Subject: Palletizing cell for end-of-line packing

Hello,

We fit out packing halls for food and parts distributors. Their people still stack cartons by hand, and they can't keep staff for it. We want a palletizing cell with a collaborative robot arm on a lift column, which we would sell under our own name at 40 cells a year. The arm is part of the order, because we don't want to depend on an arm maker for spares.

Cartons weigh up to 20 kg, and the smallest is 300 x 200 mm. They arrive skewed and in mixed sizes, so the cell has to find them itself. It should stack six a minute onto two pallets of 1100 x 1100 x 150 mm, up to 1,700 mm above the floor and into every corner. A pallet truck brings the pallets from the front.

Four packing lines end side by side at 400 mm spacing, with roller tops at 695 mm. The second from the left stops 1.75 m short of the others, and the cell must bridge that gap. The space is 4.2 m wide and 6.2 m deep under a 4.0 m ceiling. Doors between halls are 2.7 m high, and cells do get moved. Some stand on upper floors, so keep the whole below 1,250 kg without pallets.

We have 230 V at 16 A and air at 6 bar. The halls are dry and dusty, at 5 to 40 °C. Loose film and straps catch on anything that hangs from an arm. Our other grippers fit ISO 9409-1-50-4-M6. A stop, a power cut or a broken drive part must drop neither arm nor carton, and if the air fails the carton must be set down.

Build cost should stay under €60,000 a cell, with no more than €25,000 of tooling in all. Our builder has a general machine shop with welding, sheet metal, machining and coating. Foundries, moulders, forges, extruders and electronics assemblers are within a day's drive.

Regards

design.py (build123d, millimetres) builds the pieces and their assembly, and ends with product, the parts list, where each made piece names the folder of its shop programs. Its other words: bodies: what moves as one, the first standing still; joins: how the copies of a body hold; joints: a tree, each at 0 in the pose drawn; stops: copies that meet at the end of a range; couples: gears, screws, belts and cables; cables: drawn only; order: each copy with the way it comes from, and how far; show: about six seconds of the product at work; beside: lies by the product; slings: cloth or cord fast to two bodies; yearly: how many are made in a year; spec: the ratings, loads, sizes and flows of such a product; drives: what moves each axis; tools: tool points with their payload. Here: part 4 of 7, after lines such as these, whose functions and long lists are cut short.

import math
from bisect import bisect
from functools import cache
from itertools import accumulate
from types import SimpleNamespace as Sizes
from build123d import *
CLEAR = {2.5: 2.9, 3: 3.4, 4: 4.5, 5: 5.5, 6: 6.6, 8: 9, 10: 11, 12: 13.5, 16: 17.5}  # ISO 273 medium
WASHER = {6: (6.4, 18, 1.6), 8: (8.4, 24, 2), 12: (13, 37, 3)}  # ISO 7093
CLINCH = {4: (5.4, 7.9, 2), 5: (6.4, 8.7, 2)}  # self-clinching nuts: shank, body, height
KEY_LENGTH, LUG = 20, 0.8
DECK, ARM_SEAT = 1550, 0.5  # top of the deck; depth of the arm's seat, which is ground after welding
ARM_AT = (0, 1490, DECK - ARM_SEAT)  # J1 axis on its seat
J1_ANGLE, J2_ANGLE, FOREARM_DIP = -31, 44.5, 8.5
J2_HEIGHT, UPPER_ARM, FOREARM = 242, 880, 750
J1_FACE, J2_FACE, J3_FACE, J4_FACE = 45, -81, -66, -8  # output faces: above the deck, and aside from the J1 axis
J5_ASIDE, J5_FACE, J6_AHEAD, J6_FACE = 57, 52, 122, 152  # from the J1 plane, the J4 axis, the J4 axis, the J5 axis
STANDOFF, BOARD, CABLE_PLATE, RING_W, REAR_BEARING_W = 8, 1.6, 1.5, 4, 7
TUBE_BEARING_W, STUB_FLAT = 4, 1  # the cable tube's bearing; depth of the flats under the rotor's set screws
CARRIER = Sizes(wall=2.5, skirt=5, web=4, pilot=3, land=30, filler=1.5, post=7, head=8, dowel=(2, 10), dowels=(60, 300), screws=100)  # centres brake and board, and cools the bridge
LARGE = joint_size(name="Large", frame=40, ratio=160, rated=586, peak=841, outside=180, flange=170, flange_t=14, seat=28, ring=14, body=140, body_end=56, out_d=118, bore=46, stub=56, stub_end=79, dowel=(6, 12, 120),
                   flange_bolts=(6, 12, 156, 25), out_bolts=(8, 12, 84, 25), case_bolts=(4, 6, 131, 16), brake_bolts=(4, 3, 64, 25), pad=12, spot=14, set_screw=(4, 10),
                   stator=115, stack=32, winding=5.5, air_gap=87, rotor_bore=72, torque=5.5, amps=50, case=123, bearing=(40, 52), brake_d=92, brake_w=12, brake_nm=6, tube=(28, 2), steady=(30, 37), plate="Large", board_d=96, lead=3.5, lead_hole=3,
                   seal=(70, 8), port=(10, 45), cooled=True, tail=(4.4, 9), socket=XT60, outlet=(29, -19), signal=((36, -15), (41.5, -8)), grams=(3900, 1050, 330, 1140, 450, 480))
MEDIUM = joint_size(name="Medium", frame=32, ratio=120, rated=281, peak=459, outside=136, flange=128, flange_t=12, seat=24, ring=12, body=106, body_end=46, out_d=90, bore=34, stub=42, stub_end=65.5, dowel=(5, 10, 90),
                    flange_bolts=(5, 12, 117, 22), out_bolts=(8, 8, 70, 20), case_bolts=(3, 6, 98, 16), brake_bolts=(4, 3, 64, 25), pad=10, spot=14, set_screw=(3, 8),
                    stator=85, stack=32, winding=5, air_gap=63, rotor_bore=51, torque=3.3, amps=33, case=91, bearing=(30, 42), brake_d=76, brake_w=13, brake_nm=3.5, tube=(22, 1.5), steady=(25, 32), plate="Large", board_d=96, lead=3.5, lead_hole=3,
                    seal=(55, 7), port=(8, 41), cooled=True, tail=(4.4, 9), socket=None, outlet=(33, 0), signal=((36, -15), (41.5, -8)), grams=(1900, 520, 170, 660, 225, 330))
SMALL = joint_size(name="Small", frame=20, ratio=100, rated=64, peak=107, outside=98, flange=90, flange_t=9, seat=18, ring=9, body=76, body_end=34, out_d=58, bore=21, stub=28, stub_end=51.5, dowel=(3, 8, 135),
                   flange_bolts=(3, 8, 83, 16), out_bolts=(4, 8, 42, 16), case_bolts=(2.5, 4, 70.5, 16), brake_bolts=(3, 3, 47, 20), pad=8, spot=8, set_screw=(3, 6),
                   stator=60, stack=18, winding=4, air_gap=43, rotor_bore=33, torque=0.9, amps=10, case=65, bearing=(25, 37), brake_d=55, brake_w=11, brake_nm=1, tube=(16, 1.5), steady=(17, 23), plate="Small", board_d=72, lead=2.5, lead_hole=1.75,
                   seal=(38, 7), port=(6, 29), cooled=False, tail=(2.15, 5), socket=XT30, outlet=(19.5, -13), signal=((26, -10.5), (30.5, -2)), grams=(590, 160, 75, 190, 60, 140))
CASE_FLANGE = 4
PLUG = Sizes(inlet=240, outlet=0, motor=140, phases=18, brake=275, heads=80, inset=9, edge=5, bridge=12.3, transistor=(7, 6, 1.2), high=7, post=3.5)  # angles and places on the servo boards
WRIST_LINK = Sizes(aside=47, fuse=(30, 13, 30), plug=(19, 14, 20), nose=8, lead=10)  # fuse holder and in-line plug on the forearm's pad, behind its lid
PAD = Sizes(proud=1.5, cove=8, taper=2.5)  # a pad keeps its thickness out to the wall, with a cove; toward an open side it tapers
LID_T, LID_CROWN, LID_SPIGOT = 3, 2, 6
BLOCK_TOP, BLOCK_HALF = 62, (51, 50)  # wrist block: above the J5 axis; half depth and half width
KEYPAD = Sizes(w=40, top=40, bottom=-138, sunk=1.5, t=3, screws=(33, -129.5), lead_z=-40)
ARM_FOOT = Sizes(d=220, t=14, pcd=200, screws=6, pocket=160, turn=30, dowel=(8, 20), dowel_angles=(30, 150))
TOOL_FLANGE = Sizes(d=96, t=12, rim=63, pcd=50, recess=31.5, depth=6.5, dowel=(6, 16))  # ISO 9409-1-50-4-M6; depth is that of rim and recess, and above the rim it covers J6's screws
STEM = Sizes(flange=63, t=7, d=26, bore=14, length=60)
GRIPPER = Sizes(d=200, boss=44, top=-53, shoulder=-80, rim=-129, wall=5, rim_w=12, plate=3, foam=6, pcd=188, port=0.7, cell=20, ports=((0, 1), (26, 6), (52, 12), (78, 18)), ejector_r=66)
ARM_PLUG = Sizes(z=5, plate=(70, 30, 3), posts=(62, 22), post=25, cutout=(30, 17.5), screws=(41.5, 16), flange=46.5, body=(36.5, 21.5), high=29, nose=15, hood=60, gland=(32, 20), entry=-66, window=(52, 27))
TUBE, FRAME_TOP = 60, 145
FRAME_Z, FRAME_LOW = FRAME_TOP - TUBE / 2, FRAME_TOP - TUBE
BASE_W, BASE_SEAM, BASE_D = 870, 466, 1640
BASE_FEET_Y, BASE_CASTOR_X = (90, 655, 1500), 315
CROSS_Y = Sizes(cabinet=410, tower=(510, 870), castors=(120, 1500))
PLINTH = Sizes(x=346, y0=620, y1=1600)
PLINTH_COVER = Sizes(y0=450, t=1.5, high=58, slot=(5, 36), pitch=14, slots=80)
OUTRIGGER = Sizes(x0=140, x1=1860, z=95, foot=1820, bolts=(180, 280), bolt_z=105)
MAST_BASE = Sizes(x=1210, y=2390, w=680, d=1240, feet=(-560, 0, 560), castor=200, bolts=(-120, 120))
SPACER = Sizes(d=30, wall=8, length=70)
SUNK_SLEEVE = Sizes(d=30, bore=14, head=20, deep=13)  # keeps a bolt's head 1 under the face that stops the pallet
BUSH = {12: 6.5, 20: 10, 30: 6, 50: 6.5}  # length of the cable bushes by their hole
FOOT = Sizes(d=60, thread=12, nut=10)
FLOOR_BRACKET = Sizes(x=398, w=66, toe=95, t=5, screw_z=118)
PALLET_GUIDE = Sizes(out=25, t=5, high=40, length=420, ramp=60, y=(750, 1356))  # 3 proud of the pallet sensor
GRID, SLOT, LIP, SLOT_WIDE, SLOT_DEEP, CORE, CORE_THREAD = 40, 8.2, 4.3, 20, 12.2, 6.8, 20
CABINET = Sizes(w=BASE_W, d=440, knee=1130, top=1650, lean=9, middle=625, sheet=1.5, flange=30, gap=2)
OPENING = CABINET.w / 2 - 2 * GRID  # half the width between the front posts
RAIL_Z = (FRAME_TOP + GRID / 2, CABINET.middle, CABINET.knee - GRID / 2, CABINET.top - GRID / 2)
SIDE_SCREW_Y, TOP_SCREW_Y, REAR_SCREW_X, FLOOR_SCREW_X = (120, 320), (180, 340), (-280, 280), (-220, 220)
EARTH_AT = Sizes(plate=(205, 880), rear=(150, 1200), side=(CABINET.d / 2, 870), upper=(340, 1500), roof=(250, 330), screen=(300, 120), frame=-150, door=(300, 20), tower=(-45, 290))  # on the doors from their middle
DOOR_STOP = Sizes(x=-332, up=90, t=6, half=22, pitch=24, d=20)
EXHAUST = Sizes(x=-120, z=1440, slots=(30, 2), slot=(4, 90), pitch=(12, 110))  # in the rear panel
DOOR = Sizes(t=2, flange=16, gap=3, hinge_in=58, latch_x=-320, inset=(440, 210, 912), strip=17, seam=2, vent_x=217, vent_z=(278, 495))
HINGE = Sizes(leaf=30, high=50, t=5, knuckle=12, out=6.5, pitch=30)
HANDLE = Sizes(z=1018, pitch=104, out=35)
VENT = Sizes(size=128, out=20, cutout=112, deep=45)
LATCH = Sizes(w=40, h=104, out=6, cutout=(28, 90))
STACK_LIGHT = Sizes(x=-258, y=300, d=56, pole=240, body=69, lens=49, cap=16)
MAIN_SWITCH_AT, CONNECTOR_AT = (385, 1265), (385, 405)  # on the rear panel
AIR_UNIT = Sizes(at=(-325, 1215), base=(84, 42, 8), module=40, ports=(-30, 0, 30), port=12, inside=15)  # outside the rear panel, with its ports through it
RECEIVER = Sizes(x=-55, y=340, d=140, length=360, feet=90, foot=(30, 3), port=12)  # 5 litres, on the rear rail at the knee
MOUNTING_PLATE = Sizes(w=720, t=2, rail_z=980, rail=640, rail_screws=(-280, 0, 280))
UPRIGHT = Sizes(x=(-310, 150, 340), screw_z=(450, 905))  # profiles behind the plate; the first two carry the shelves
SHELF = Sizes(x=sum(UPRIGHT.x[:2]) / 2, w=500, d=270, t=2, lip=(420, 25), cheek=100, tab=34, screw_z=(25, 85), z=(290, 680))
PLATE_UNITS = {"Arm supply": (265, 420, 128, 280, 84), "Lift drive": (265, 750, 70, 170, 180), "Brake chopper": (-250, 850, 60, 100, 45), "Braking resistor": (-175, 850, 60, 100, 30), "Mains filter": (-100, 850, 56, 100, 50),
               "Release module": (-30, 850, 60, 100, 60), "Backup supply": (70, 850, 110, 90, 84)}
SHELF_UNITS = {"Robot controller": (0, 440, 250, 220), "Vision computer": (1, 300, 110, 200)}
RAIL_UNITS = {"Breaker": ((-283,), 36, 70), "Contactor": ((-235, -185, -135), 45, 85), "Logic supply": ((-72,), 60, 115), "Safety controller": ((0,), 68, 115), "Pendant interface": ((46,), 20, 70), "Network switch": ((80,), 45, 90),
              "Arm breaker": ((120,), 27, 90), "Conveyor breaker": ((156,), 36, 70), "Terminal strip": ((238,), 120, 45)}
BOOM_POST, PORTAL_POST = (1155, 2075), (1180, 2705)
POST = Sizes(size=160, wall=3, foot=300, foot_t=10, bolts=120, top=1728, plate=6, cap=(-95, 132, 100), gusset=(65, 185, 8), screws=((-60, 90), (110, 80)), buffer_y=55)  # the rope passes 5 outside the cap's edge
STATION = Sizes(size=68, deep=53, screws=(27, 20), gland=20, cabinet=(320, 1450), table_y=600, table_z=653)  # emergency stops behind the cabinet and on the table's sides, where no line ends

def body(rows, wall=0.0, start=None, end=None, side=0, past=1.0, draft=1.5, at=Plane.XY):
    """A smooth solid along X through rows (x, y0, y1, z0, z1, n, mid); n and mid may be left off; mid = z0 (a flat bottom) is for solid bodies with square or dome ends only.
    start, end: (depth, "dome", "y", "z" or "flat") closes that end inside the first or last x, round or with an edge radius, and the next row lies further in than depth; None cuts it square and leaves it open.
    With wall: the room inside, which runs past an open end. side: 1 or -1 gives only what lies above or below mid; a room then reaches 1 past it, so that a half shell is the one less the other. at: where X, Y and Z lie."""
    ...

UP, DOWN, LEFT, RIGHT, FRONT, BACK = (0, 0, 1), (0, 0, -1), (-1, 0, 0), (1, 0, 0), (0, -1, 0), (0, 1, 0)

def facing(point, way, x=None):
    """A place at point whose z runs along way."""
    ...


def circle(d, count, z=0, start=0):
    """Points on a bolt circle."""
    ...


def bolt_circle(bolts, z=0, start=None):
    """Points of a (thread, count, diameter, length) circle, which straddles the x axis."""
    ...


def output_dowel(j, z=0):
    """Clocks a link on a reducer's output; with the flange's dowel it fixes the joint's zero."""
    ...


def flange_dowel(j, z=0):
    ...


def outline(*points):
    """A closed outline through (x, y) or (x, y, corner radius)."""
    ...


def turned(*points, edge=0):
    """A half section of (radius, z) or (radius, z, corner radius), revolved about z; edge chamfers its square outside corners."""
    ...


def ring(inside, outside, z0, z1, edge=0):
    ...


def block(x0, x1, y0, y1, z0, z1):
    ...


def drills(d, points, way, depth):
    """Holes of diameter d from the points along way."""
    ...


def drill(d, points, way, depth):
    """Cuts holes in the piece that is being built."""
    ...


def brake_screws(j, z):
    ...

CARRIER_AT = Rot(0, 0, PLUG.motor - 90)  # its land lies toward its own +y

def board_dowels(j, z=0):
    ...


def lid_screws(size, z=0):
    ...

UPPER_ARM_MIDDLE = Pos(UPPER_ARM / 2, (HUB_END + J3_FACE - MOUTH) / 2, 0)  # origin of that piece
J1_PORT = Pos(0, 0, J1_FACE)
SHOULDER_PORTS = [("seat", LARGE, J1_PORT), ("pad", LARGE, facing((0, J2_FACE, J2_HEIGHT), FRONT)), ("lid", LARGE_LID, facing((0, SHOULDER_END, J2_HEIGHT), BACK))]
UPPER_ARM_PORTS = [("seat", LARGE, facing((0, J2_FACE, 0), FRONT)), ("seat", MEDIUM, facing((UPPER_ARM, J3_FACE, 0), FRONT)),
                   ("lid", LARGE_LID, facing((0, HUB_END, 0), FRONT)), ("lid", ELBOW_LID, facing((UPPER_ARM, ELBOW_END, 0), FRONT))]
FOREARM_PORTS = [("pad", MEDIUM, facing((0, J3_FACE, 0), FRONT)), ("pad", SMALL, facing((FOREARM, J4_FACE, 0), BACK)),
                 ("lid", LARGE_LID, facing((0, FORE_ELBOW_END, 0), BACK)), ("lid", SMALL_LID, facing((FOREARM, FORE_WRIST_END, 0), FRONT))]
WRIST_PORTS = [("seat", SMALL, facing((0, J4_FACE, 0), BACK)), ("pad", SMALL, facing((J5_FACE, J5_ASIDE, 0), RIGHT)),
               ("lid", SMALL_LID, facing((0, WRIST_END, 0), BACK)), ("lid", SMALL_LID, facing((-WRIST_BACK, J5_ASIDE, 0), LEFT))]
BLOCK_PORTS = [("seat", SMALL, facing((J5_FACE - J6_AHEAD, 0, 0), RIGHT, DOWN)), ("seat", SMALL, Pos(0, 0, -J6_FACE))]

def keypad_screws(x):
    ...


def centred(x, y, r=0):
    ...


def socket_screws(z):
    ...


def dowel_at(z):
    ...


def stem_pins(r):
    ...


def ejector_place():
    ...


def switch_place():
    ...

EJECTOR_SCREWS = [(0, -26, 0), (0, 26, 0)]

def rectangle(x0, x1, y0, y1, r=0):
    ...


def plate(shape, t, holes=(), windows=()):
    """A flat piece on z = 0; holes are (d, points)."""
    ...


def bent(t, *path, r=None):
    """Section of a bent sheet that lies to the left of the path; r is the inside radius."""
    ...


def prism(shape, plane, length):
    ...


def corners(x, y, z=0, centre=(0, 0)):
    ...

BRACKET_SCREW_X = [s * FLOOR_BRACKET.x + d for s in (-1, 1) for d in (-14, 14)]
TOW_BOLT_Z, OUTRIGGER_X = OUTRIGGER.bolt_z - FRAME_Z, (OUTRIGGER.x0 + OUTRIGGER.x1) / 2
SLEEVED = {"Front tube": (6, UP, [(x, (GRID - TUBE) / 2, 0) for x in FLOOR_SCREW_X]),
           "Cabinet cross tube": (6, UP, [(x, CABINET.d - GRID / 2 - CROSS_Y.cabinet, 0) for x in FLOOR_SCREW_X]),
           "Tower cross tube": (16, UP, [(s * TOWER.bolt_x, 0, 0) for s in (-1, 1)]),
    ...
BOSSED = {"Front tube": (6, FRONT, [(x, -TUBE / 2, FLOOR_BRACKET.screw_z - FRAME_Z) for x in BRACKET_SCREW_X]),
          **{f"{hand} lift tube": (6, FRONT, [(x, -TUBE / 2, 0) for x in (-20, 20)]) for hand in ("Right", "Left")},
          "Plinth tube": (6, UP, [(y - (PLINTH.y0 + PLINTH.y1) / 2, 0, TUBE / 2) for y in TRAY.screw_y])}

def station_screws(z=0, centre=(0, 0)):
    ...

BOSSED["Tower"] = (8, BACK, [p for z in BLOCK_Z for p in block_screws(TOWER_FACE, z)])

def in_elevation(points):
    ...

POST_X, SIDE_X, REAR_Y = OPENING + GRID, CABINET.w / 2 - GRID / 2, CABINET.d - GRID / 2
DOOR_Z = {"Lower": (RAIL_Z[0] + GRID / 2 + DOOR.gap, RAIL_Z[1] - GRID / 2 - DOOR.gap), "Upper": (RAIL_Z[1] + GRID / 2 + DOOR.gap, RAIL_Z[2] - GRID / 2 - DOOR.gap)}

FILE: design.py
def make_stack_light():
    s = STACK_LIGHT
    with BuildPart() as light:
        add(turned((0, 0), (34, 0), (34, 8), (11, 18), (7, 18), (7, s.pole - 14), (14, s.pole - 14), (14, s.pole), (s.d / 2, s.pole), (s.d / 2, s.pole + s.body), (s.d / 2 - 4, s.pole + s.body),
                   (s.d / 2 - 4, s.pole + s.body + 3 * s.lens), (s.d / 2, s.pole + s.body + 3 * s.lens), (s.d / 2, s.pole + s.body + 3 * s.lens + s.cap, 6), (0, s.pole + s.body + 3 * s.lens + s.cap)))
        drill(4, circle(48, 3), UP, 7)
    return light.part


def lens():
    return ring(STACK_LIGHT.d - 8, STACK_LIGHT.d, 0, STACK_LIGHT.lens, 1)


def make_green_lens():
    return lens()


def make_amber_lens():
    return lens()


def make_red_lens():
    return lens()


def rear_screws(y):
    return [(x, y, z) for x in REAR_SCREW_X for z in (RAIL_Z[0], *RAIL_Z[2:])]


def fitting_screws(at, y):
    return [(at[0] - 10, y, at[1] + dz) for dz in (-32, 32)]


CABLE_EXIT = (230, 230)  # x, z of the hole toward the tower
STATION_AT = facing((STATION.cabinet[0], CABINET.d + CABINET.sheet, STATION.cabinet[1]), BACK)
STATION_LEAD = (STATION.cabinet[0], STATION.cabinet[1] - 90)


def cabinet_station_nuts():
    return [tuple((STATION_AT * Pos(p)).position) for p in station_screws(-CABINET.sheet)]


def make_rear_panel():
    fittings = [(x, z) for at in (MAIN_SWITCH_AT, CONNECTOR_AT, AIR_UNIT.at) for x, _, z in fitting_screws(at, 0)]
    with BuildSketch() as exhaust:  # the warm air leaves here
        with Locations((EXHAUST.x, EXHAUST.z)):
            with GridLocations(*EXHAUST.pitch, *EXHAUST.slots):
                SlotOverall(EXHAUST.slot[1], EXHAUST.slot[0], rotation=90)
    return plate(rectangle(-CABINET.w / 2, CABINET.w / 2, FRAME_TOP + 2, CABINET.top, 3), CABINET.sheet,
                 [(CLEAR[6], [(x, z) for x, _, z in rear_screws(0)]), (CLEAR[4], fittings), (24, [(x - 10, z) for x, z in (MAIN_SWITCH_AT, CONNECTOR_AT)]), (50, [CABLE_EXIT]), (5, [EARTH_AT.rear]),
                  (CLINCH[4][0], [(x, z) for x, _, z in cabinet_station_nuts()]), (12, [STATION_LEAD]), (AIR_UNIT.port + 1, [(AIR_UNIT.at[0] + x, AIR_UNIT.at[1]) for x in AIR_UNIT.ports])], [exhaust.sketch])


def make_cable_grommet():
    return turned((20, -2), (29, -2), (29, 0), (25, 0), (25, CABINET.sheet), (29, CABINET.sheet), (29, CABINET.sheet + 2), (20, CABINET.sheet + 2))


def make_main_switch():
    with BuildPart() as switch:
        add(prism(rectangle(-36, 44, -42, 42, 8), Plane.XZ.offset(-80), 80))
        add(drills(50, [(4, 80, 0)], BACK, 12))
        add(block(-26, 34, 92, 118, -6, 6))
        drill(4, fitting_screws((0, 0), 0), BACK, 8)
    return switch.part


def make_supply_connector():
    with BuildPart() as connector:
        add(prism(rectangle(-24, 34, -75, 75, 6), Plane.XZ.offset(-30), 30))
        add(prism(rectangle(-18, 28, -55, 55, 8), Plane.XZ.offset(-85), 55))
        add(drills(26, [(5, 60, -55)], DOWN, 30))  # gland of the mains cord
        drill(4, fitting_screws((0, 0), 0), BACK, 8)
    return connector.part


def make_air_unit():
    a = AIR_UNIT
    half, high, t = a.base
    middles, y = [(k - 1.5) * (a.module + 1) for k in range(4)], t + a.module / 2
    with BuildPart() as unit:
        add(prism(centred(half, high, 4), Plane.XZ.offset(-t), t))
        with Locations(*[(x, y, 0) for x in middles]):
            Box(a.module, a.module, 1.5 * a.module)
        for x, d, top in zip(middles, (34, 26, 32, 22), (75, 70, 55, 60)):  # regulator, solenoid, shut-off knob, pressure switch
            add(drills(d, [(x, y, 0)], UP, top))
        add(drills(16, [(x, y, 0) for x in middles[1:3]], DOWN, 60))  # silencers
        add(drills(a.port, [(x, 0, 0) for x in a.ports], FRONT, a.inside))
        drill(4, fitting_screws((0, 0), 0), BACK, t)
    return unit.part


RECEIVER_AT = Vector(RECEIVER.x, RECEIVER.y, CABINET.knee + RECEIVER.foot[1] + RECEIVER.d / 2)


def receiver_screws(z):
    return [(RECEIVER.x + s * RECEIVER.feet, REAR_Y, z) for s in (-1, 1)]


def make_air_receiver():
    r, half, (wide, t) = RECEIVER.d / 2, RECEIVER.length / 2, RECEIVER.foot
    with BuildPart() as receiver:
        for x, y, z in receiver_screws(CABINET.knee):
            add(block(x - wide / 2, x + wide / 2, RECEIVER.y - r / 2, y + 14, z, z + t))
            add(block(x - t / 2, x + t / 2, RECEIVER.y - r / 2, y - 20, z, z + r))  # saddle
        with Locations(facing(RECEIVER_AT, RIGHT)):
            add(turned((0, -half), (r, -half, 35), (r, half, 35), (0, half)))
            Cylinder(RECEIVER.port / 2, RECEIVER.length + 2 * RECEIVER.port)
            add(turned((0, 2 - half), (r - 2, 2 - half, 33), (r - 2, half - 2, 33), (0, half - 2)), mode=Mode.SUBTRACT)
            Cylinder(2, RECEIVER.length + 2 * RECEIVER.port, mode=Mode.SUBTRACT)
        drill(CLEAR[6], receiver_screws(CABINET.knee), UP, t)
    return receiver.part


def make_stop_button():
    return turned((0, -16), (11, -16), (11, 0), (15, 0), (15, 12), (9, 12), (9, 20), (20, 20), (20, 32, 8), (0, 32))


def make_release_button():
    return turned((0, -16), (11, -16), (11, 0), (15, 0), (15, 16), (12, 16), (12, 11), (0, 11))


def make_axis_selector():
    with BuildPart() as selector:
        add(turned((0, -16), (11, -16), (11, 0), (15, 0), (15, 12), (9, 12), (9, 20), (0, 20)))
        add(block(-1, 1, -10, 10, 20, 42))  # key
    return selector.part


def contact_block():
    with BuildPart() as contacts:
        add(block(-16, 16, -22, 22, -48, 0))
        drill(22, [(0, 0, 0)], DOWN, 16)
    return contacts.part


def make_stop_contacts():
    return contact_block()


def make_release_contacts():
    return contact_block()


def make_selector_contacts():
    return contact_block()


def hinge_heights(which):
    z0, z1 = DOOR_Z[which]
    return z0 + DOOR.hinge_in, z1 - DOOR.hinge_in


def hinge_screws(side, y, z=0):
    return [(OPENING + side * GRID / 2, y, z + dz) for dz in (-HINGE.pitch / 2, HINGE.pitch / 2)]


def door_earth(which):
    return EARTH_AT.door[0], 0, sum(DOOR_Z[which]) / 2 + EARTH_AT.door[1]


def door_stop_screws(y, z=0):
    return [(-OPENING - GRID / 2, y, z + s * DOOR_STOP.pitch / 2) for s in (-1, 1)]


def make_door_stop():
    d = DOOR_STOP
    return plate(rectangle(5 - OPENING - GRID, d.x + 15, -d.half, d.half, 4), d.t, [(CLEAR[6], [(x, z) for x, _, z in door_stop_screws(0)]), (6, [(d.x, 0)])])


def make_door_buffer():
    return turned((0, -DOOR_STOP.t), (3, -DOOR_STOP.t), (3, 0), (DOOR_STOP.d / 2, 0), (DOOR_STOP.d / 2, GRID - DOOR.t, 2), (0, GRID - DOOR.t))


def door(which):
    """Its face is y = 0."""
    (z0, z1), half, t, r = DOOR_Z[which], OPENING - DOOR.gap, DOOR.t, 2 * DOOR.t + 1
    with BuildPart() as part:
        add(prism(bent(t, (-half, DOOR.flange), (-half, 0), (half, 0), (half, DOOR.flange)), Plane.XY.offset(z0 + r), z1 - z0 - 2 * r))
        add(prism(bent(t, (DOOR.flange, z1), (0, z1), (0, z0), (DOOR.flange, z0)), Plane.YZ.offset(r - half), 2 * (half - r)))
        drill(5, [door_earth(which)], BACK, t)
        for z in hinge_heights(which):
            drill(CLEAR[5], hinge_screws(-1, 0, z), BACK, t)
        with BuildSketch(Plane.XZ):
            with Locations((DOOR.latch_x, (z0 + z1) / 2)):
                Rectangle(*LATCH.cutout)
            if which == "Upper":
                with Locations((0, DOOR.inset[2])):
                    RectangleRounded(DOOR.inset[0] + 2 * DOOR.seam, DOOR.inset[1] + 2 * DOOR.seam, 8)
            else:
                with Locations(*[(DOOR.vent_x, z) for z in DOOR.vent_z]):
                    Rectangle(VENT.cutout, VENT.cutout)
        extrude(amount=-t, mode=Mode.SUBTRACT)
    return part.part


def make_upper_door():
    return door("Upper")


def make_lower_door():
    return door("Lower")


def make_door_inset():
    w, h, _ = DOOR.inset
    return plate(rectangle(-w / 2, w / 2, DOOR.strip + DOOR.seam - h / 2, h / 2, 6), DOOR.t)


def make_inset_strip():
    w, h, _ = DOOR.inset
    return plate(rectangle(-w / 2, w / 2, -h / 2, DOOR.strip - h / 2, 6), DOOR.t)


def make_inset_frame():
    w, h, _ = DOOR.inset
    return plate(rectangle(-w / 2 - 18, w / 2 + 18, -h / 2 - 18, h / 2 + 18, 6), DOOR.t, windows=[rectangle(16 - w / 2, w / 2 - 16, 16 + DOOR.strip + DOOR.seam - h / 2, h / 2 - 16, 6)])


def hinge_leaf(side):
    """The frame's leaf (1) has the pin and the outer knuckles, the door's (-1) the middle one."""
    h, third = HINGE, HINGE.high / 6
    with BuildPart() as leaf:
        add(block(OPENING + side * (h.knuckle / 2 + 0.5), OPENING + side * (h.leaf + 1), -h.t, 0, -h.high / 2, h.high / 2))
        for z0, z1 in ((-h.high / 2, -third - 0.1), (third + 0.1, h.high / 2)) if side > 0 else ((-third, third),):
            add(Pos(OPENING, -h.out, 0) * ring(0, h.knuckle, z0, z1))
            add(block(OPENING, OPENING + side * h.knuckle, -h.t, -1, z0, z1))
        add(drills(5 if side > 0 else 5.1, [(OPENING, -h.out, -h.high / 2)], UP, h.high), mode=Mode.ADD if side > 0 else Mode.SUBTRACT)
        drill(CLEAR[6 if side > 0 else 5], hinge_screws(side, 0), FRONT, h.t)
    return leaf.part


def make_hinge_frame_leaf():
    return hinge_leaf(1)


def make_hinge_door_leaf():
    return hinge_leaf(-1)


def clip_in(w, h, deep):
    """A body that passes a door's cut-out, with a barb on two sides behind the sheet."""
    with BuildPart() as body_:
        add(block(0.2 - w / 2, w / 2 - 0.2, 0, deep, 0.2 - h / 2, h / 2 - 0.2))
        for s in (-1, 1):
            add(prism(outline((DOOR.t, s * (h / 2 - 1)), (DOOR.t, s * (h / 2 + 0.6)), (DOOR.t + 5, s * (h / 2 - 0.2)), (DOOR.t + 5, s * (h / 2 - 1))), Plane.YZ.offset(-8), 16))
            add(block(-w / 2, w / 2, 1, deep, s * (h / 2 - 1.7), s * (h / 2 - 3.2)), mode=Mode.SUBTRACT)
    return body_.part


def make_latch_body():
    with BuildPart() as latch:
        add(prism(rectangle(-LATCH.w / 2, LATCH.w / 2, -LATCH.h / 2, LATCH.h / 2, 6), Plane.XZ, LATCH.out))
        add(clip_in(*LATCH.cutout, 24))
        add(block(-10, 10, -LATCH.out, 14, -14, 38), mode=Mode.SUBTRACT)  # finger recess
        drill(16.1, [(0, -LATCH.out, -28)], BACK, 40)
    return latch.part


def make_latch_tongue():
    """Turns about y; the tongue lies behind the post."""
    with BuildPart() as tongue:
        add(drills(16, [(0, -LATCH.out, 0)], BACK, LATCH.out + GRID + 0.3))
        add(block(-OPENING - DOOR.latch_x - 12, 9, GRID + 0.3, GRID + 4.3, -9, 9))
        add(block(-1, 1, -LATCH.out, 0, -5, 5), mode=Mode.SUBTRACT)  # key slot
    return tongue.part


def make_filter_fan():
    v = VENT
    with BuildPart() as fan:
        add(prism(rectangle(-v.size / 2, v.size / 2, -v.size / 2, v.size / 2, 8), Plane.XZ, v.out))
        add(clip_in(v.cutout, v.cutout, v.deep))
        for k in range(8):  # louvres
            z = 13.5 * (k - 3.5)
            add(prism(outline((-v.out, z - 5), (-v.out, z + 3), (-6, z + 8), (-6, z + 1)), Plane.YZ.offset(-53), 106), mode=Mode.SUBTRACT)
        add(facing((0, -6.5, 0), BACK) * ring(40, 100, 0, v.deep + 7), mode=Mode.SUBTRACT)  # the fan's throat
    return fan.part


def make_bow_handle():
    h = HANDLE
    with BuildPart() as handle:
        add(prism(bent(9, (0, h.pitch / 2 - 8), (-h.out, h.pitch / 2 - 8), (-h.out, 8 - h.pitch / 2), (0, 8 - h.pitch / 2), r=5), Plane.YZ.offset(-9), 18))
        for s in (-1, 1):
            add(block(-9, 9, -5, 0, s * (h.pitch / 2 - 10), s * (h.pitch / 2 + 9)))
        drill(CLEAR[6], [(0, 0, s * h.pitch / 2) for s in (-1, 1)], FRONT, 5)
    return handle.part


# ---------------------------------------------------------------- inside the cabinet
def unit_screws(name, y):
    x, z, _, h, _ = PLATE_UNITS[name]
    return [(x, y, z + s * (h / 2 + 8)) for s in (-1, 1)]


def shelf_screws(z, y):
    return [(x, y, z - dz) for x in UPRIGHT.x[:2] for dz in SHELF.screw_z]


def din_screws(y):
    return [(x, y, MOUNTING_PLATE.rail_z) for x in MOUNTING_PLATE.rail_screws]


def plate_screws(y):
    return [(x, y, z) for x in REAR_SCREW_X for z in (RAIL_Z[0], RAIL_Z[2])] + [(x, y, z) for x in UPRIGHT.x for z in UPRIGHT.screw_z]


def frame_screws(y):
    """All that pass through the plate into slot nuts."""
    return plate_screws(y) + [p for z in SHELF.z for p in shelf_screws(z, y)]


def plate_nuts(y):
    return [p for name in PLATE_UNITS for p in unit_screws(name, y)] + din_screws(y)


def make_mounting_plate():
    half = MOUNTING_PLATE.w / 2
    return plate(rectangle(-half, half, RAIL_Z[0] - 15, RAIL_Z[2] + 15, 3), MOUNTING_PLATE.t,
                 [(CLEAR[6], in_elevation(frame_screws(0))), (5, [EARTH_AT.plate]), (CLINCH[5][0], in_elevation(plate_nuts(0))), (50, [CABLE_EXIT])])


def shelf_unit_screws(name, z):
    return [(s * (SHELF_UNITS[name][1] / 2 + 8), -SHELF.d / 2 - 8, z) for s in (-1, 1)]


def make_shelf():
    """A tray with a lip in front and behind, whose cheeks are folded down as gussets and end in tabs on the uprights."""
    s, half, relief = SHELF, SHELF.w / 2, 2 * SHELF.t + 1
    with BuildPart() as shelf:
        add(prism(bent(s.t, (half, -s.cheek), (half, 0), (-half, 0), (-half, -s.cheek)), Plane.XZ.offset(relief), s.d - 2 * relief))
        add(prism(outline((-s.d, -s.lip[1]), (-s.d, -s.cheek), (-s.tab, -s.cheek)), Plane.YZ.offset(-half), s.w), mode=Mode.SUBTRACT)
        add(prism(bent(s.t, (0, -s.lip[1]), (0, 0), (-s.d, 0), (-s.d, -s.lip[1])), Plane.YZ.offset(-s.lip[0] / 2), s.lip[0]))
        for k in (-1, 1):
            add(prism(bent(s.t, *[(k * half, -s.tab), (k * half, 0), (k * (half - s.tab), 0)][::k]), Plane.XY.offset(-s.cheek), s.cheek - 2 * relief))
        drill(CLEAR[6], [(x - s.x, y, z) for x, y, z in shelf_screws(0, 0)], FRONT, s.t)
        drill(CLINCH[5][0], [p for name in SHELF_UNITS for p in shelf_unit_screws(name, 0)], DOWN, s.t)
    return shelf.part


def plate_unit(name):
    """A housing with an ear at each end and a terminal strip in front, on the plate at y = 0."""
    _, _, w, h, deep = PLATE_UNITS[name]
    with BuildPart() as unit:
        add(block(-w / 2, w / 2, -deep, 0, -h / 2, h / 2))
        add(block(-w / 2, w / 2, -2, 0, -h / 2 - 16, h / 2 + 16))
        add(block(8 - w / 2, w / 2 - 8, -deep - 10, -deep, 6 - h / 2, 24 - h / 2))
        drill(CLEAR[5], [(0, 0, s * (h / 2 + 8)) for s in (-1, 1)], FRONT, 2)
    return unit.part


def shelf_unit(name):
    _, w, h, deep = SHELF_UNITS[name]
    y = -SHELF.d / 2 - 8
    with BuildPart() as unit:
        add(block(-w / 2, w / 2, y - deep / 2, y + deep / 2, 0, h))
        add(block(-w / 2 - 16, w / 2 + 16, y - 30, y + 30, 0, 2))
        with Locations(*[(x, y - deep / 2, 35) for x in range(-88, 89, 22)]):
            Box(16, 16, 16)  # sockets
        drill(CLEAR[5], shelf_unit_screws(name, 0), UP, 2)
    return unit.part


def make_din_rail():
    """IEC 60715, 35 x 7.5."""
    with BuildPart() as rail:
        add(prism(outline((0, -13.5), (0, 13.5), (-6.5, 13.5), (-6.5, 17.5), (-7.5, 17.5), (-7.5, 12.5), (-1, 12.5), (-1, -12.5), (-7.5, -12.5), (-7.5, -17.5), (-6.5, -17.5), (-6.5, -13.5)),
                  Plane.YZ.offset(-MOUNTING_PLATE.rail / 2), MOUNTING_PLATE.rail))
        drill(CLEAR[5], [(x, 0, 0) for x, _, _ in din_screws(0)], FRONT, 1)
    return rail.part


def rail_unit(name):
    """A housing whose foot clips behind the rail's lips."""
    _, w, deep = RAIL_UNITS[name]
    half = [(-7.5, 17.5), (-6.5, 17.5), (-6.5, 16.9), (-3, 17.9), (-3, 19), (-7.5, 19), (-7.5, 45), (-0.6 * deep, 45), (-0.6 * deep, 23), (-deep, 23)]
    return prism(outline(*half, *[(y, -z) for y, z in half[::-1]]), Plane.YZ.offset(-w / 2), w)


def make_arm_supply():
    return plate_unit("Arm supply")


def make_lift_drive():
    return plate_unit("Lift drive")


def make_brake_chopper():
    return plate_unit("Brake chopper")


def make_braking_resistor():
    return plate_unit("Braking resistor")


def make_mains_filter():
    return plate_unit("Mains filter")


def make_release_module():
    return plate_unit("Release module")


def make_backup_supply():
    return plate_unit("Backup supply")


def make_robot_controller():
    return shelf_unit("Robot controller")


def make_vision_computer():
    return shelf_unit("Vision computer")


def make_breaker():
    return rail_unit("Breaker")


def make_arm_breaker():
    return rail_unit("Arm breaker")


def make_conveyor_breaker():
    return rail_unit("Conveyor breaker")


def make_contactor():
    return rail_unit("Contactor")


def make_logic_supply():
    return rail_unit("Logic supply")


def make_safety_controller():
    return rail_unit("Safety controller")


def make_pendant_interface():
    return rail_unit("Pendant interface")


def make_network_switch():
    return rail_unit("Network switch")


def make_terminal_strip():
    return rail_unit("Terminal strip")


# ---------------------------------------------------------------- where each copy sits, and the order in which it goes in
PLACES, CAMERAS, BODIES, JOINS, JOINTS, COUPLES, DRIVES, STOPS, SLINGS, CABLES = {}, {}, {"frame": []}, [], [], [], [], [], [], []
STANDARDS = {"Cap screw": "ISO4762", "Button screw": "ISO7380", "Sunk screw": "ISO10642", "Set screw": "ISO4026", "Nut": "ISO4032"}


def turned_by(place, way):
    return [round(v, 6) for v in (place * Pos(way)).position - place.position]


def point_of(place, point=(0, 0, 0)):
    return [round(v, 3) for v in (place * Pos(point)).position]


class Bench:
    """A sub-assembly, laid out in its own frame."""

    def __init__(self, name, frame=Location(), body="frame"):
        self.name, self.frame, self.body, self.steps = name, frame, body, []

    def within(self, place, body=None):
        """The same sub-assembly, seen from another frame."""
        other = Bench(self.name, self.frame * place, body or self.body)
        other.steps = self.steps
        return other

    def copy(self, piece, place=Location(), body=None):
        PLACES.setdefault(piece, []).append(self.frame * (place if isinstance(place, Location) else Pos(place)))
        name = f"{piece}-{len(PLACES[piece])}"
        BODIES.setdefault(body or self.body, []).append(name)
        return name

    def step(self, copies, way=UP, travel=100, **more):
        self.steps.append({"put": copies, "from": turned_by(self.frame, way), "travel": travel, **more})
        return copies

    def put(self, piece, place=Location(), way=UP, travel=100, body=None):
        return self.step([self.copy(piece, place, body)], way, travel)[0]

    def each(self, piece, places, way=UP, travel=100, body=None):
        return self.step([self.copy(piece, place, body) for place in places], way, travel)

    def unit(self, parts, place=Location(), way=UP, travel=100):
        """The parts of one bought unit, as (piece, body)."""
        return self.step([self.copy(piece, place, body) for piece, body in parts], way, travel)

    def screws(self, kind, m, length, points, way, body=None, travel=0):
        """Screws whose heads bear at the points and look along way."""
        return self.each(f"{kind} screw M{m}x{length}", [facing(p, way) for p in points], way, travel or length + 2, body)

    def washered(self, m, length, points, way):
        """Cap screws on large washers, for plastics."""
        self.each(f"M{m} washer", [facing(p, way) for p in points], way, 20)
        self.screws("Cap", m, length, [Vector(p) + Vector(way) * WASHER[m][2] for p in points], way)

    def weld(self, piece, place, *onto, way=UP, travel=100):
        name = self.put(piece, place, way, travel)
        join("weld", name, *onto)
        return name

    def bolts(self, m, length, grip, points, way):
        """Through bolts, each with its nut."""
        for p in points:
            self.screws("Cap", m, length, [p], way)
            self.nuts(m, [Vector(p) - Vector(way) * grip], tuple(-Vector(way)))

    def clinch(self, sheet, m, points, way):
        join("press", sheet, *self.each(f"Clinch nut M{m}", [facing(p, way) for p in points], way, 5))

    def bush(self, wall, d, point, way):
        join("press", wall, self.put(f"Cable bush {d}", facing(point, way), way, BUSH[d] + 2))

    def earth(self, sheet, t, point, way):
        """A flush stud of its own, pressed in from the face at point, with lug and nut on the other face."""
        join("press", sheet, self.put("Earth stud", facing(point, way), tuple(-Vector(way)), 14))
        self.put("Earth lug", facing(Vector(point) + Vector(way) * t, way, FRONT if way == DOWN else DOWN), way, 14)
        self.nuts(5, [Vector(point) + Vector(way) * (t + LUG)], way)

    def nuts(self, m, points, way, body=None):
        return self.each(f"Nut M{m}", [facing(p, way) for p in points], way, 30, body)

    def then(self, *moves):
        """Further moves on the way out of the last step."""
        last = self.steps[-1]
        last["path"] = [[c * last["travel"] for c in last["from"]], *(turned_by(self.frame, move) for move in moves)]
        del last["from"], last["travel"]

    def take(self, other, way=UP, travel=100, **more):
        self.steps.append({"group": other.name, "steps": other.steps})
        self.step(["@" + other.name], way, travel, **more)


def join(how, first, *others):
    JOINS.extend([first, other, how] for other in others)


def hinge(name, on, moves, place, **more):
    JOINTS.append({"name": name, "type": "hinge", "on": on, "moves": moves, "at": point_of(place), "axis": turned_by(place, UP), **more})


def cable(d, finish, *legs, r=0):
    """Legs are (body, frame, corners in that frame ...); the corners are rounded to r, or to a little over three diameters."""
    spots = [(body_, Vector(point_of(frame, p))) for body_, frame, *points in legs for p in points]
    spots = [spots[0], *(b for a, b in zip(spots, spots[1:]) if (b[1] - a[1]).length > 1)]
    runs = [b[1] - a[1] for a, b in zip(spots, spots[1:])]
    wanted = [0, *((r or 3.3 * d) * math.tan(math.radians(min(u.get_angle(v), 170)) / 2) for u, v in zip(runs, runs[1:])), 0]
    shares = [min(1, 0.97 * run.length / (a + b + 0.01)) for run, a, b in zip(runs, wanted, wanted[1:])]
    through = [(*spots[0], runs[0])]
    for k, (body_, p) in enumerate(spots[1:-1]):
        u, v, cut = runs[k].normalized(), runs[k + 1].normalized(), wanted[k + 1] * min(shares[k:k + 2])
        through += [(body_, p - u * cut, u), (body_, p + v * cut, v)] if cut > 0.5 else [(body_, p, u)]
    through.append((*spots[-1], runs[-1]))
    CABLES.append({"d": d, "finish": finish, "through": [[body_, [round(c, 2) for c in p], [round(c, 4) for c in way.normalized()]] for body_, p, way in through]})


ARM = Location(ARM_AT, (0, 0, J1_ANGLE))
ON_DECK = Pos(*ARM_AT[:2], DECK)
FOOT_AT = Location(ARM_AT, (0, 0, ARM_FOOT.turn))
UPPER_ARM_AT = ARM * Pos(0, 0, J2_HEIGHT) * Rot(0, J2_ANGLE - 90, 0)
FOREARM_AT = UPPER_ARM_AT * Pos(UPPER_ARM, 0, 0) * Rot(0, 90 - J2_ANGLE + FOREARM_DIP, 0)
WRIST_AT = FOREARM_AT * Pos(FOREARM, 0, 0) * Rot(0, -FOREARM_DIP, 0)
BLOCK_AT = WRIST_AT * Pos(J6_AHEAD, J5_ASIDE, 0)
TOOL_AT = BLOCK_AT * Pos(0, 0, -J6_FACE)
ARM_PLUG_AT = Pos(ARM_AT) * Pos(0, 0, ARM_PLUG.z)
WRIST_LINK_AT = FOREARM_AT * facing((0, J3_FACE + MEDIUM.pad + PAD.proud, 0), BACK)
# Axis: size, frame of the cartridge, frame of its output, body that houses it, body on its output, range in the pose, speed
AXES = {"J1": (LARGE, ARM * J1_PORT, FOOT_AT * J1_PORT, "shoulder", "platform", [-360 - J1_ANGLE, 360 - J1_ANGLE], 120),
        "J2": (LARGE, UPPER_ARM_AT * UPPER_ARM_PORTS[0][2], ARM * SHOULDER_PORTS[1][2], "upper arm", "shoulder", [-360 - J2_ANGLE, 360 - J2_ANGLE], 120),
        "J3": (MEDIUM, UPPER_ARM_AT * UPPER_ARM_PORTS[1][2], FOREARM_AT * FOREARM_PORTS[0][2], "upper arm", "forearm", [-160 - (90 - J2_ANGLE + FOREARM_DIP), 160 - (90 - J2_ANGLE + FOREARM_DIP)], 150),
        "J4": (SMALL, WRIST_AT * WRIST_PORTS[0][2], FOREARM_AT * FOREARM_PORTS[1][2], "wrist", "forearm", [-180, 90], 180),
        "J5": (SMALL, BLOCK_AT * BLOCK_PORTS[0][2], WRIST_AT * WRIST_PORTS[1][2], "wrist block", "wrist", [-360, 360], 180),
        "J6": (SMALL, TOOL_AT, TOOL_AT, "wrist block", "gripper", [-360, 360], 180)}
CHAIN = ["platform", "shoulder", "upper arm", "forearm", "wrist", "wrist block", "gripper"]


# All screws in the arm are class 12.9 and set with thread locker, which also seals the tapped holes of the lids and of the gripper body.
# The arm turns through these ranges bare; the controller keeps links, gripper and masts apart.
# J4's range ends before the gripper and its cover reach the forearm, with J5 as drawn.
# With 20 kg at full stretch and the tool level, J2, J3 and J4 hold 631, 290 and 71 N m, three quarters of their peaks at most.
# Cartons are carried with the tool plumb: over the farthest corner they hold 576, 232 and 30, all under their ratings.
def socket_place(j):
    """The outlet lies along a chord of the board, with the plug's length and its way in free before it."""
    return Rot(0, 0, PLUG.outlet) * Pos(*j.outlet, j.board0 + BOARD)


def plug_in(bench, axis, *way_out):
    """The next joint's lead goes into this joint's socket; the way out is given in the cartridge's frame."""
    j, at, _, housed, *_ = AXES[axis]
    b = bench.within(bench.frame.inverse() * at, housed)
    b.put(f"{j.socket.name} plug", socket_place(j), BACK, j.socket.nose - j.socket.body[1] + 0.5)
    b.then(*way_out)


def press_dowel(bench, into, j, points):
    """The pin's lands look along the circle, and its waist toward the joint's axis."""
    join("press", into, *bench.each(f"{j.name} dowel", [Pos(p) * Pos(0, 0, -j.dowel[1] / 2) * Rot(0, 0, j.dowel[2]) for p in points], UP, 20))


def pin_pad(bench, link, axis):
    """The output's dowel is pressed into the bare link and only slips into the reducer, so no press force passes the crossed roller bearing."""
    j, _, output_at, _, driven, _, _ = AXES[axis]
    press_dowel(bench.within(bench.frame.inverse() * output_at, driven), link, j, output_dowel(j))

def fit_cartridge(link, axis):
    """Builds one joint on the bench, pushes it into its link and screws its flange down. Its lead is soldered in on the bench, and goes ahead of it to the socket of the joint before."""
    j, at, output_at, housed, driven, span, speed = AXES[axis]
    size, spin, turn = j.name, axis + " rotor", at.inverse() * output_at
    b = Bench(axis + " cartridge", at, housed)
    housing, output, generator = b.step([b.copy(f"{size} reducer housing"), b.copy(f"{size} reducer output", turn, driven), b.copy(f"{size} wave generator", body=spin)])
    press_dowel(b, housing, j, flange_dowel(j, j.seat))
    s = Bench(axis + " input cover", at, housed)
    cover, seal = s.put(f"{size} input cover"), s.put(f"{size} shaft seal", (0, 0, j.back - LID_SPIGOT), DOWN)
    s.steps.append({"put": [cord := s.copy(f"{size} cover O-ring", (0, 0, j.back - LID_SPIGOT / 2))], "in_place": "opened"})
    join("press", cover, seal, cord)  # the O-ring is stretched over the spigot and grips the groove
    b.take(s)
    r = Bench(axis + " rotor shaft", at, spin)
    shaft = r.put(f"{size} rotor shaft")
    on_tube, in_shaft = r.unit([(f"{size} tube bearing inner ring", driven), (f"{size} tube bearing outer ring", spin)], Pos(0, 0, j.steady0), DOWN)
    b.take(r)
    for way in (RIGHT, BACK):
        b.screws("Set", *j.set_screw, [Vector(way) * (j.stub / 2 - STUB_FLAT + j.set_screw[1]) + Vector(0, 0, j.set_z)], way, spin)
    magnets = b.put(f"{size} rotor", body=spin)
    inner, outer = b.unit([(f"{size} bearing inner ring", spin), (f"{size} bearing outer ring", housed)], Pos(0, 0, j.wall0))
    c = Bench(axis + " motor case", at, housed)
    case, windings = c.put(f"{size} motor case"), c.put(f"{size} stator", way=DOWN)
    b.take(c)
    b.screws("Cap", j.case_bolts[0], j.case_bolts[3], bolt_circle(j.case_bolts, j.body_end + CASE_FLANGE), UP)
    brake, hub = b.unit([(f"{size} brake", housed), (f"{size} brake hub", spin)])
    k = Bench(axis + " carrier", at, housed)
    carrier = k.put(f"{size} board carrier", CARRIER_AT)
    join("press", carrier, *k.each("Board dowel", board_dowels(j, j.brake1), UP, 20))
    b.take(k)
    b.screws("Sunk", j.brake_bolts[0], j.brake_bolts[3], brake_screws(j, j.web), UP)
    motor_ring = b.put(f"{size} motor encoder ring", body=spin)
    tube = b.put(f"{size} cable tube", way=DOWN, travel=160, body=driven)
    b.each("Standoff", bolt_circle(j.brake_bolts, j.brake1), travel=10)
    if j.cooled:
        b.steps.append({"put": [filler := b.copy(f"{size} gap filler", CARRIER_AT * Pos(0, 0, j.board0 - CARRIER.filler))], "in_place": "poured"})
        join("glue", carrier, filler)
    e = Bench(axis + " board", at, housed)
    board = e.put(f"{size} servo board", (0, 0, j.board0))
    heads = [e.put("Encoder head", Rot(0, 0, PLUG.heads) * facing((j.motor_head, 0, j.board0), DOWN), DOWN), e.put("Encoder head", Rot(0, 0, PLUG.heads) * Pos(j.output_head, 0, j.board0 + BOARD))]
    if j.socket:
        join("solder", board, e.put(f"{j.socket.name} socket", socket_place(j)))
    b.take(e)
    output_ring = b.put(f"{size} output encoder ring", body=driven)
    b.each("Standoff", bolt_circle(j.brake_bolts, j.board0 + BOARD), travel=10)
    b.put(f"{j.plate} cable plate", (0, 0, j.plate0))
    b.screws("Button", 3, 6, bolt_circle(j.brake_bolts, j.plate0 + CABLE_PLATE), UP)
    join("glue", shaft, generator, magnets, inner, in_shaft, hub, motor_ring)  # retaining compound: a thin section bearing would not bear a safe press fit
    join("glue", case, windings, outer)
    join("glue", tube, output, on_tube, output_ring)  # the ring with a demountable grade, so that the board can be changed
    join("solder", board, *heads)
    inside = link.within(link.frame.inverse() * at, housed)
    inside.take(b, DOWN, 170)
    inside.screws("Cap", j.flange_bolts[0], j.flange_bolts[3], bolt_circle(j.flange_bolts, j.seat - j.flange_t), DOWN)
    on, moves = sorted((housed, driven), key=CHAIN.index)
    hinge(axis, on, moves, at * Rot(180 * (axis in ("J2", "J3")), 0, 0), range=span)
    hinge(spin, housed, spin, at * Rot(180 * (axis in ("J2", "J3")), 0, 0))
    COUPLES.append({"follows": spin, "drive": axis, "ratio": j.ratio if housed == moves else -j.ratio, "between": [generator, output], "unit": True})
    DRIVES.append({"joint": axis, "by": [windings, magnets], "rated": j.rated, "peak": j.peak, "speed": speed, "brake": True})


def bolt_output(bench, axis):
    j, _, output_at, _, driven, _, _ = AXES[axis]
    bench.within(bench.frame.inverse() * output_at, driven).screws("Cap", j.out_bolts[0], j.out_bolts[3], bolt_circle(j.out_bolts, -j.pad), DOWN)


def close_lid(bench, frame, port, body):
    _, size, at = port
    b = Bench(f"lid {sum(len(PLACES.get(f'{n} lid', [])) for n in ('Large', 'Small', 'Elbow')) + 1}", frame * at, body)
    cover, seal = b.put(f"{size.name} lid"), b.copy(f"{size.name} O-ring", (0, 0, -LID_SPIGOT / 2))
    b.steps.append({"put": [seal], "in_place": "opened"})
    join("press", cover, seal)  # it is stretched over the spigot and grips the groove
    there = bench.within(bench.frame.inverse() * frame * at, body)
    there.take(b, UP, 20)
    there.screws("Sunk", 3, 8, lid_screws(size, LID_T), UP)


def build_gripper(arm):
    b = arm.within(arm.frame.inverse() * TOOL_AT, "gripper")
    f = Bench("tool flange", TOOL_AT, "gripper")
    pin_pad(f, flange := f.put("Tool flange"), "J6")
    join("press", flange, *f.each("Dowel pin", dowel_at(1 - TOOL_FLANGE.t - STEM.t), DOWN, 20))
    b.take(f, DOWN)
    b.screws("Cap", 4, 16, bolt_circle(SMALL.out_bolts, 4.5 - TOOL_FLANGE.t), DOWN)
    b.bush(b.put("Gripper stem", way=DOWN), 12, (0, STEM.d / 2, GRIPPER.top + 12), BACK)
    b.screws("Button", 6, 16, circle(TOOL_FLANGE.pcd, 4, -TOOL_FLANGE.t - STEM.t), DOWN)
    g = Bench("suction head", TOOL_AT, "gripper")
    shell = g.put("Gripper body")
    g.put("Ejector", ejector_place())
    g.within(ejector_place()).screws("Button", 4, 12, [(x, y, 8) for x, y, _ in EJECTOR_SCREWS], UP)
    g.put("Vacuum switch", switch_place())
    plate = g.put("Suction plate", (0, 0, GRIPPER.rim - GRIPPER.plate), DOWN)
    g.screws("Sunk", 4, 10, circle(GRIPPER.pcd, 6, GRIPPER.rim - GRIPPER.plate), DOWN)
    join("glue", plate, g.put("Suction foam", (0, 0, GRIPPER.rim - GRIPPER.plate - GRIPPER.foam), DOWN))
    join("glue", plate, shell)  # the screws hold the plate; between the two lies only a flange sealant
    b.take(g, DOWN)
    for point, way in zip(stem_pins(GRIPPER.boss / 2), (LEFT, RIGHT)):
        b.screws("Button", 6, 16, [point], way)
    b.steps.append({"put": [cover := b.copy("Gripper cover")], "in_place": "opened"})  # its zip lets it close round stem and leads
    join("glue", shell, cover)  # by adhesive hook-and-loop tape, so that it peels off for service


def build_arm():
    block_ = Bench("wrist block", BLOCK_AT, "wrist block")
    block_.put("Wrist block")
    fit_cartridge(block_, "J5")
    fit_cartridge(block_, "J6")
    plug_in(block_, "J5", (0, 0, 8), (0, -8, 0), (0, 0, 60))
    block_.put("Keypad", facing((BLOCK_HALF[0] - KEYPAD.sunk, 0, 0), RIGHT), RIGHT)
    block_.screws("Sunk", 3, 10, keypad_screws(BLOCK_HALF[0] - KEYPAD.sunk + KEYPAD.t), RIGHT)
    wrist = Bench("wrist", WRIST_AT, "wrist")
    pin_pad(wrist, wrist.put("Wrist housing"), "J5")
    wrist.take(block_, RIGHT)
    bolt_output(wrist, "J5")
    fit_cartridge(wrist, "J4")
    plug_in(wrist, "J4", (0, 0, 8), (0, -8, 0), (0, 0, 60))
    upper = Bench("upper arm", UPPER_ARM_AT, "upper arm")
    upper.put("Upper arm", UPPER_ARM_MIDDLE)
    fit_cartridge(upper, "J3")
    fit_cartridge(upper, "J2")
    plug_in(upper, "J2", (0, 0, 60))
    arm = Bench("arm", ARM, "shoulder")
    pin_pad(arm, arm.put("Shoulder"), "J2")
    fit_cartridge(arm, "J1")
    base = arm.within(ARM.inverse() * FOOT_AT, "platform")
    foot = Bench("arm base", FOOT_AT, "platform")
    pin_pad(foot, foot.put("Arm base"), "J1")
    base.take(foot, DOWN)
    bolt_output(arm, "J1")
    p, under = ARM_PLUG, arm.within(ARM.inverse() * ARM_PLUG_AT, "platform")
    under.each("Connector post", [facing(q, DOWN) for q in corners(*p.posts, p.plate[2] + p.post)], DOWN, 50)
    c = Bench("arm connector", ARM_PLUG_AT, "platform")
    c.put("Connector plate")
    c.put("Arm connector", way=DOWN)
    c.screws("Button", 4, 8, corners(*p.screws, -4), DOWN, travel=40)
    under.take(c, DOWN)
    under.screws("Button", 4, 8, corners(*p.posts), DOWN, travel=40)
    arm.take(upper, FRONT)
    bolt_output(arm, "J2")
    plug_in(arm, "J1", (0, 0, 60), (0, 150, 0))
    fore = Bench("forearm", FOREARM_AT, "forearm")
    forearm = fore.put("Forearm")
    for axis in ("J3", "J4"):
        pin_pad(fore, forearm, axis)
    arm.take(fore, BACK)
    bolt_output(arm, "J3")
    arm.take(wrist, BACK)
    bolt_output(arm, "J4")
    elbow, aside = arm.within(ARM.inverse() * WRIST_LINK_AT, "forearm"), WRIST_LINK.aside
    for piece, side in (("Fuse holder", -1), ("Wrist socket", 1)):
        join("glue", forearm, elbow.put(piece, (0, side * aside, 0), UP, 12))  # by its self-adhesive base
        elbow.then((0, -side * aside, 0), (0, 0, 100))
    elbow.put("Wrist plug", (0, aside, 0), RIGHT, WRIST_LINK.nose + 0.5)
    elbow.then((0, 0, 25), (0, -aside, 0), (0, 0, 100))
    for frame, ports, name in ((ARM, SHOULDER_PORTS, "shoulder"), (UPPER_ARM_AT, UPPER_ARM_PORTS, "upper arm"), (FOREARM_AT, FOREARM_PORTS, "forearm"), (WRIST_AT, WRIST_PORTS, "wrist")):
        for port in ports[2:]:
            close_lid(arm, frame, port, name)
    base.unit([("Pendant socket", "platform"), ("Bridging plug", "platform")], way=FRONT)
    base.screws("Cap", 4, 16, socket_screws(ARM_FOOT.t + 8), UP, travel=60)
    build_gripper(arm)
    return arm


def lying(x, y, turn=0, z=FRAME_Z):
    return Location((x, y, z), (0, 0, turn))


def upright(y):
    """A flat piece drawn in x and z, with its back at y."""
    return facing((0, y, 0), FRONT)


def weld_ring(b, centre, w, d, z, ends, sides, rear=None):
    """Four mitred tubes: front, right, rear, left."""
    x, y = centre
    front = b.put(ends, lying(x, y - (d - TUBE) / 2, 0, z))
    right = b.weld(sides, lying(x + (w - TUBE) / 2, y, 90, z), front)
    left = b.weld(sides, lying(x - (w - TUBE) / 2, y, -90, z), front)
    return front, right, b.weld(rear or ends, lying(x, y + (d - TUBE) / 2, 180, z), right, left), left


def weld_inserts(b):
    """Sleeves and bosses, into every tube on the bench that has seats for them."""
    for name in [name for step in b.steps for name in step["put"]]:
        piece, _, number = name.rpartition("-")
        there = b.within(b.frame.inverse() * PLACES[piece][int(number) - 1])
        for kind, table, travel in (("sleeve", SLEEVED, TUBE + 2), ("boss", BOSSED, 16)):
            if piece in table:
                m, way, points = table[piece]
                join("weld", name, *there.each(f"M{m} {kind}", [facing(p, way) for p in points], way, travel))


def weld_nuts(b, spots, z=FRAME_LOW):
    """Spots are (x, y, tube)."""
    for name, spot in zip(b.each("Weld nut", [(x, y, z - FOOT.nut) for x, y, _ in spots], DOWN, 20), spots):
        join("weld", name, spot[2])


def stand_on(b, feet, castors=(), z=FRAME_LOW):
    b.nuts(FOOT.thread, [(x, y, z - FOOT.nut) for x, y, _ in feet], DOWN)  # they lock the feet
    b.each("Levelling foot", [(x, y, 0) for x, y, _ in feet], DOWN, 60)
    if castors:
        b.each("Castor", [(x, y, 0) for x, y, _ in castors], DOWN, 30)


def build_base():
    b, side = Bench("base"), (BASE_W - TUBE) / 2
    front = b.put("Front tube", lying(0, TUBE / 2))
    near = {s: b.weld(f"{hand} cabinet tube", lying(s * side, BASE_SEAM / 2, s * 90), front) for s, hand in ((1, "Right"), (-1, "Left"))}
    far = {s: b.weld(f"{hand} lift tube", lying(s * side, (BASE_SEAM + BASE_D) / 2, s * 90), near[s]) for s, hand in ((1, "Right"), (-1, "Left"))}
    rear = b.weld("Rear tube", lying(0, BASE_D - TUBE / 2, 180), *far.values())
    cross = b.weld("Cabinet cross tube", lying(0, CROSS_Y.cabinet), *near.values())
    under_tower = [b.weld("Tower cross tube", lying(0, y), *far.values()) for y in CROSS_Y.tower]
    rolling = [b.weld("Castor tube", lying(0, y), *sides.values()) for y, sides in zip(CROSS_Y.castors, (near, far))]
    for s in (-1, 1):
        plinth = b.weld("Plinth tube", lying(s * PLINTH.x, (PLINTH.y0 + PLINTH.y1) / 2, 90, FRAME_TOP + TUBE / 2), under_tower[1], rolling[1], rear)
        b.weld("Plinth cover", facing((s * (PLINTH.x + TUBE / 2), (PLINTH_COVER.y0 + PLINTH.y1) / 2, FRAME_TOP + TUBE / 2), (s, 0, 0)), plinth, way=(s, 0, 0))
    weld_inserts(b)
    b.weld("Tow bracket", Location(), front, way=FRONT)
    b.weld("Cabinet floor", (0, 0, FRAME_TOP), front, cross, *near.values())  # stitched, and sealed before coating
    for s in (-1, 1):
        for y in PALLET_GUIDE.y:
            b.weld("Pallet guide", lying(s * BASE_W / 2, y, -s * 90), far[s], way=(s, 0, 0))
    feet = [(s * side, y, (far if y > BASE_SEAM else near)[s]) for s in (-1, 1) for y in BASE_FEET_Y]
    castors = [(s * BASE_CASTOR_X, y, under) for s in (-1, 1) for y, under in zip(CROSS_Y.castors, rolling)]
    weld_nuts(b, feet + castors)
    stand_on(b, feet, castors)
    for s in (-1, 1):
        t, g = FLOOR_BRACKET.t, Bench(f"floor bracket {s + 2}", Pos(s * FLOOR_BRACKET.x, 0, 0))
        g.weld("Bracket rib", facing((t / 2, -t, t), LEFT, FRONT), g.put("Floor bracket"))
        b.take(g, FRONT)
        eye = b.within(facing((s * BASE_W / 2, (BASE_SEAM + BASE_D) / 2, FRAME_Z), (s, 0, 0)))
        eye.put("Pallet sensor")
        eye.screws("Button", 6, 12, [(-20, 0, 4), (20, 0, 4)], UP)
    b.screws("Button", 6, 14, [(x, -FLOOR_BRACKET.t, FLOOR_BRACKET.screw_z) for x in BRACKET_SCREW_X], FRONT)
    return b


def add_outrigger(cell, s):
    y, b = BASE_D + TUBE / 2, Bench(f"outrigger {s + 2}")
    foot = [(s * OUTRIGGER.foot, y, beam := b.put("Outrigger", lying(s * OUTRIGGER_X, y, 90 - 90 * s, OUTRIGGER.z)))]
    weld_inserts(b)
    join("weld", beam, *b.each("Sunk sleeve", [facing((s * MAST_BASE.x + dx, BASE_D, OUTRIGGER.bolt_z), FRONT) for dx in MAST_BASE.bolts], FRONT))
    weld_nuts(b, foot, OUTRIGGER.z - TUBE / 2)
    stand_on(b, foot, z=OUTRIGGER.z - TUBE / 2)
    join("press", beam, b.put("Tube plug", facing((s * OUTRIGGER.x1, y, OUTRIGGER.z), (s, 0, 0)), (s, 0, 0), 30))
    cell.take(b, BACK)
    cell.bolts(12, 140, 2 * TUBE, [(s * x, BASE_D + TUBE, OUTRIGGER.bolt_z) for x in OUTRIGGER.bolts], BACK)


def add_mast_base(cell, s):
    m, b = MAST_BASE, Bench(f"mast base {s + 2}")
    front, right, rear, left = weld_ring(b, (s * m.x, m.y), m.w, m.d, FRAME_Z, "Mast end tube", "Mast side tube")
    for piece, post in (("Boom post tube", BOOM_POST), ("Portal post tube", PORTAL_POST)):
        for dy in (-POST.bolts, POST.bolts):
            b.weld(piece, lying(s * m.x, post[1] + dy, 90 - 90 * s), right, left)
    weld_inserts(b)
    b.weld("Tow bracket", (s * m.x, m.y - m.d / 2, 0), front, way=FRONT)
    feet = [(s * m.x + k * (m.w - TUBE) / 2, m.y + dy, under) for k, under in ((1, right), (-1, left)) for dy in m.feet if dy or k == s]
    castors = [(s * m.x + dx, m.y + k * (m.d - TUBE) / 2, under) for k, under in ((-1, front), (1, rear)) for dx in (-m.castor, m.castor)]
    weld_nuts(b, feet + castors)
    stand_on(b, feet, castors)
    cell.take(b, BACK)
    spots = [(s * m.x + dx, BASE_D + TUBE, OUTRIGGER.bolt_z) for dx in m.bolts]
    cell.each("Frame spacer", [facing(p, BACK) for p in spots])
    cell.bolts(12, 200, 2 * TUBE + SPACER.length - SUNK_SLEEVE.deep, [(x, BASE_D + SUNK_SLEEVE.deep, z) for x, _, z in spots], FRONT)
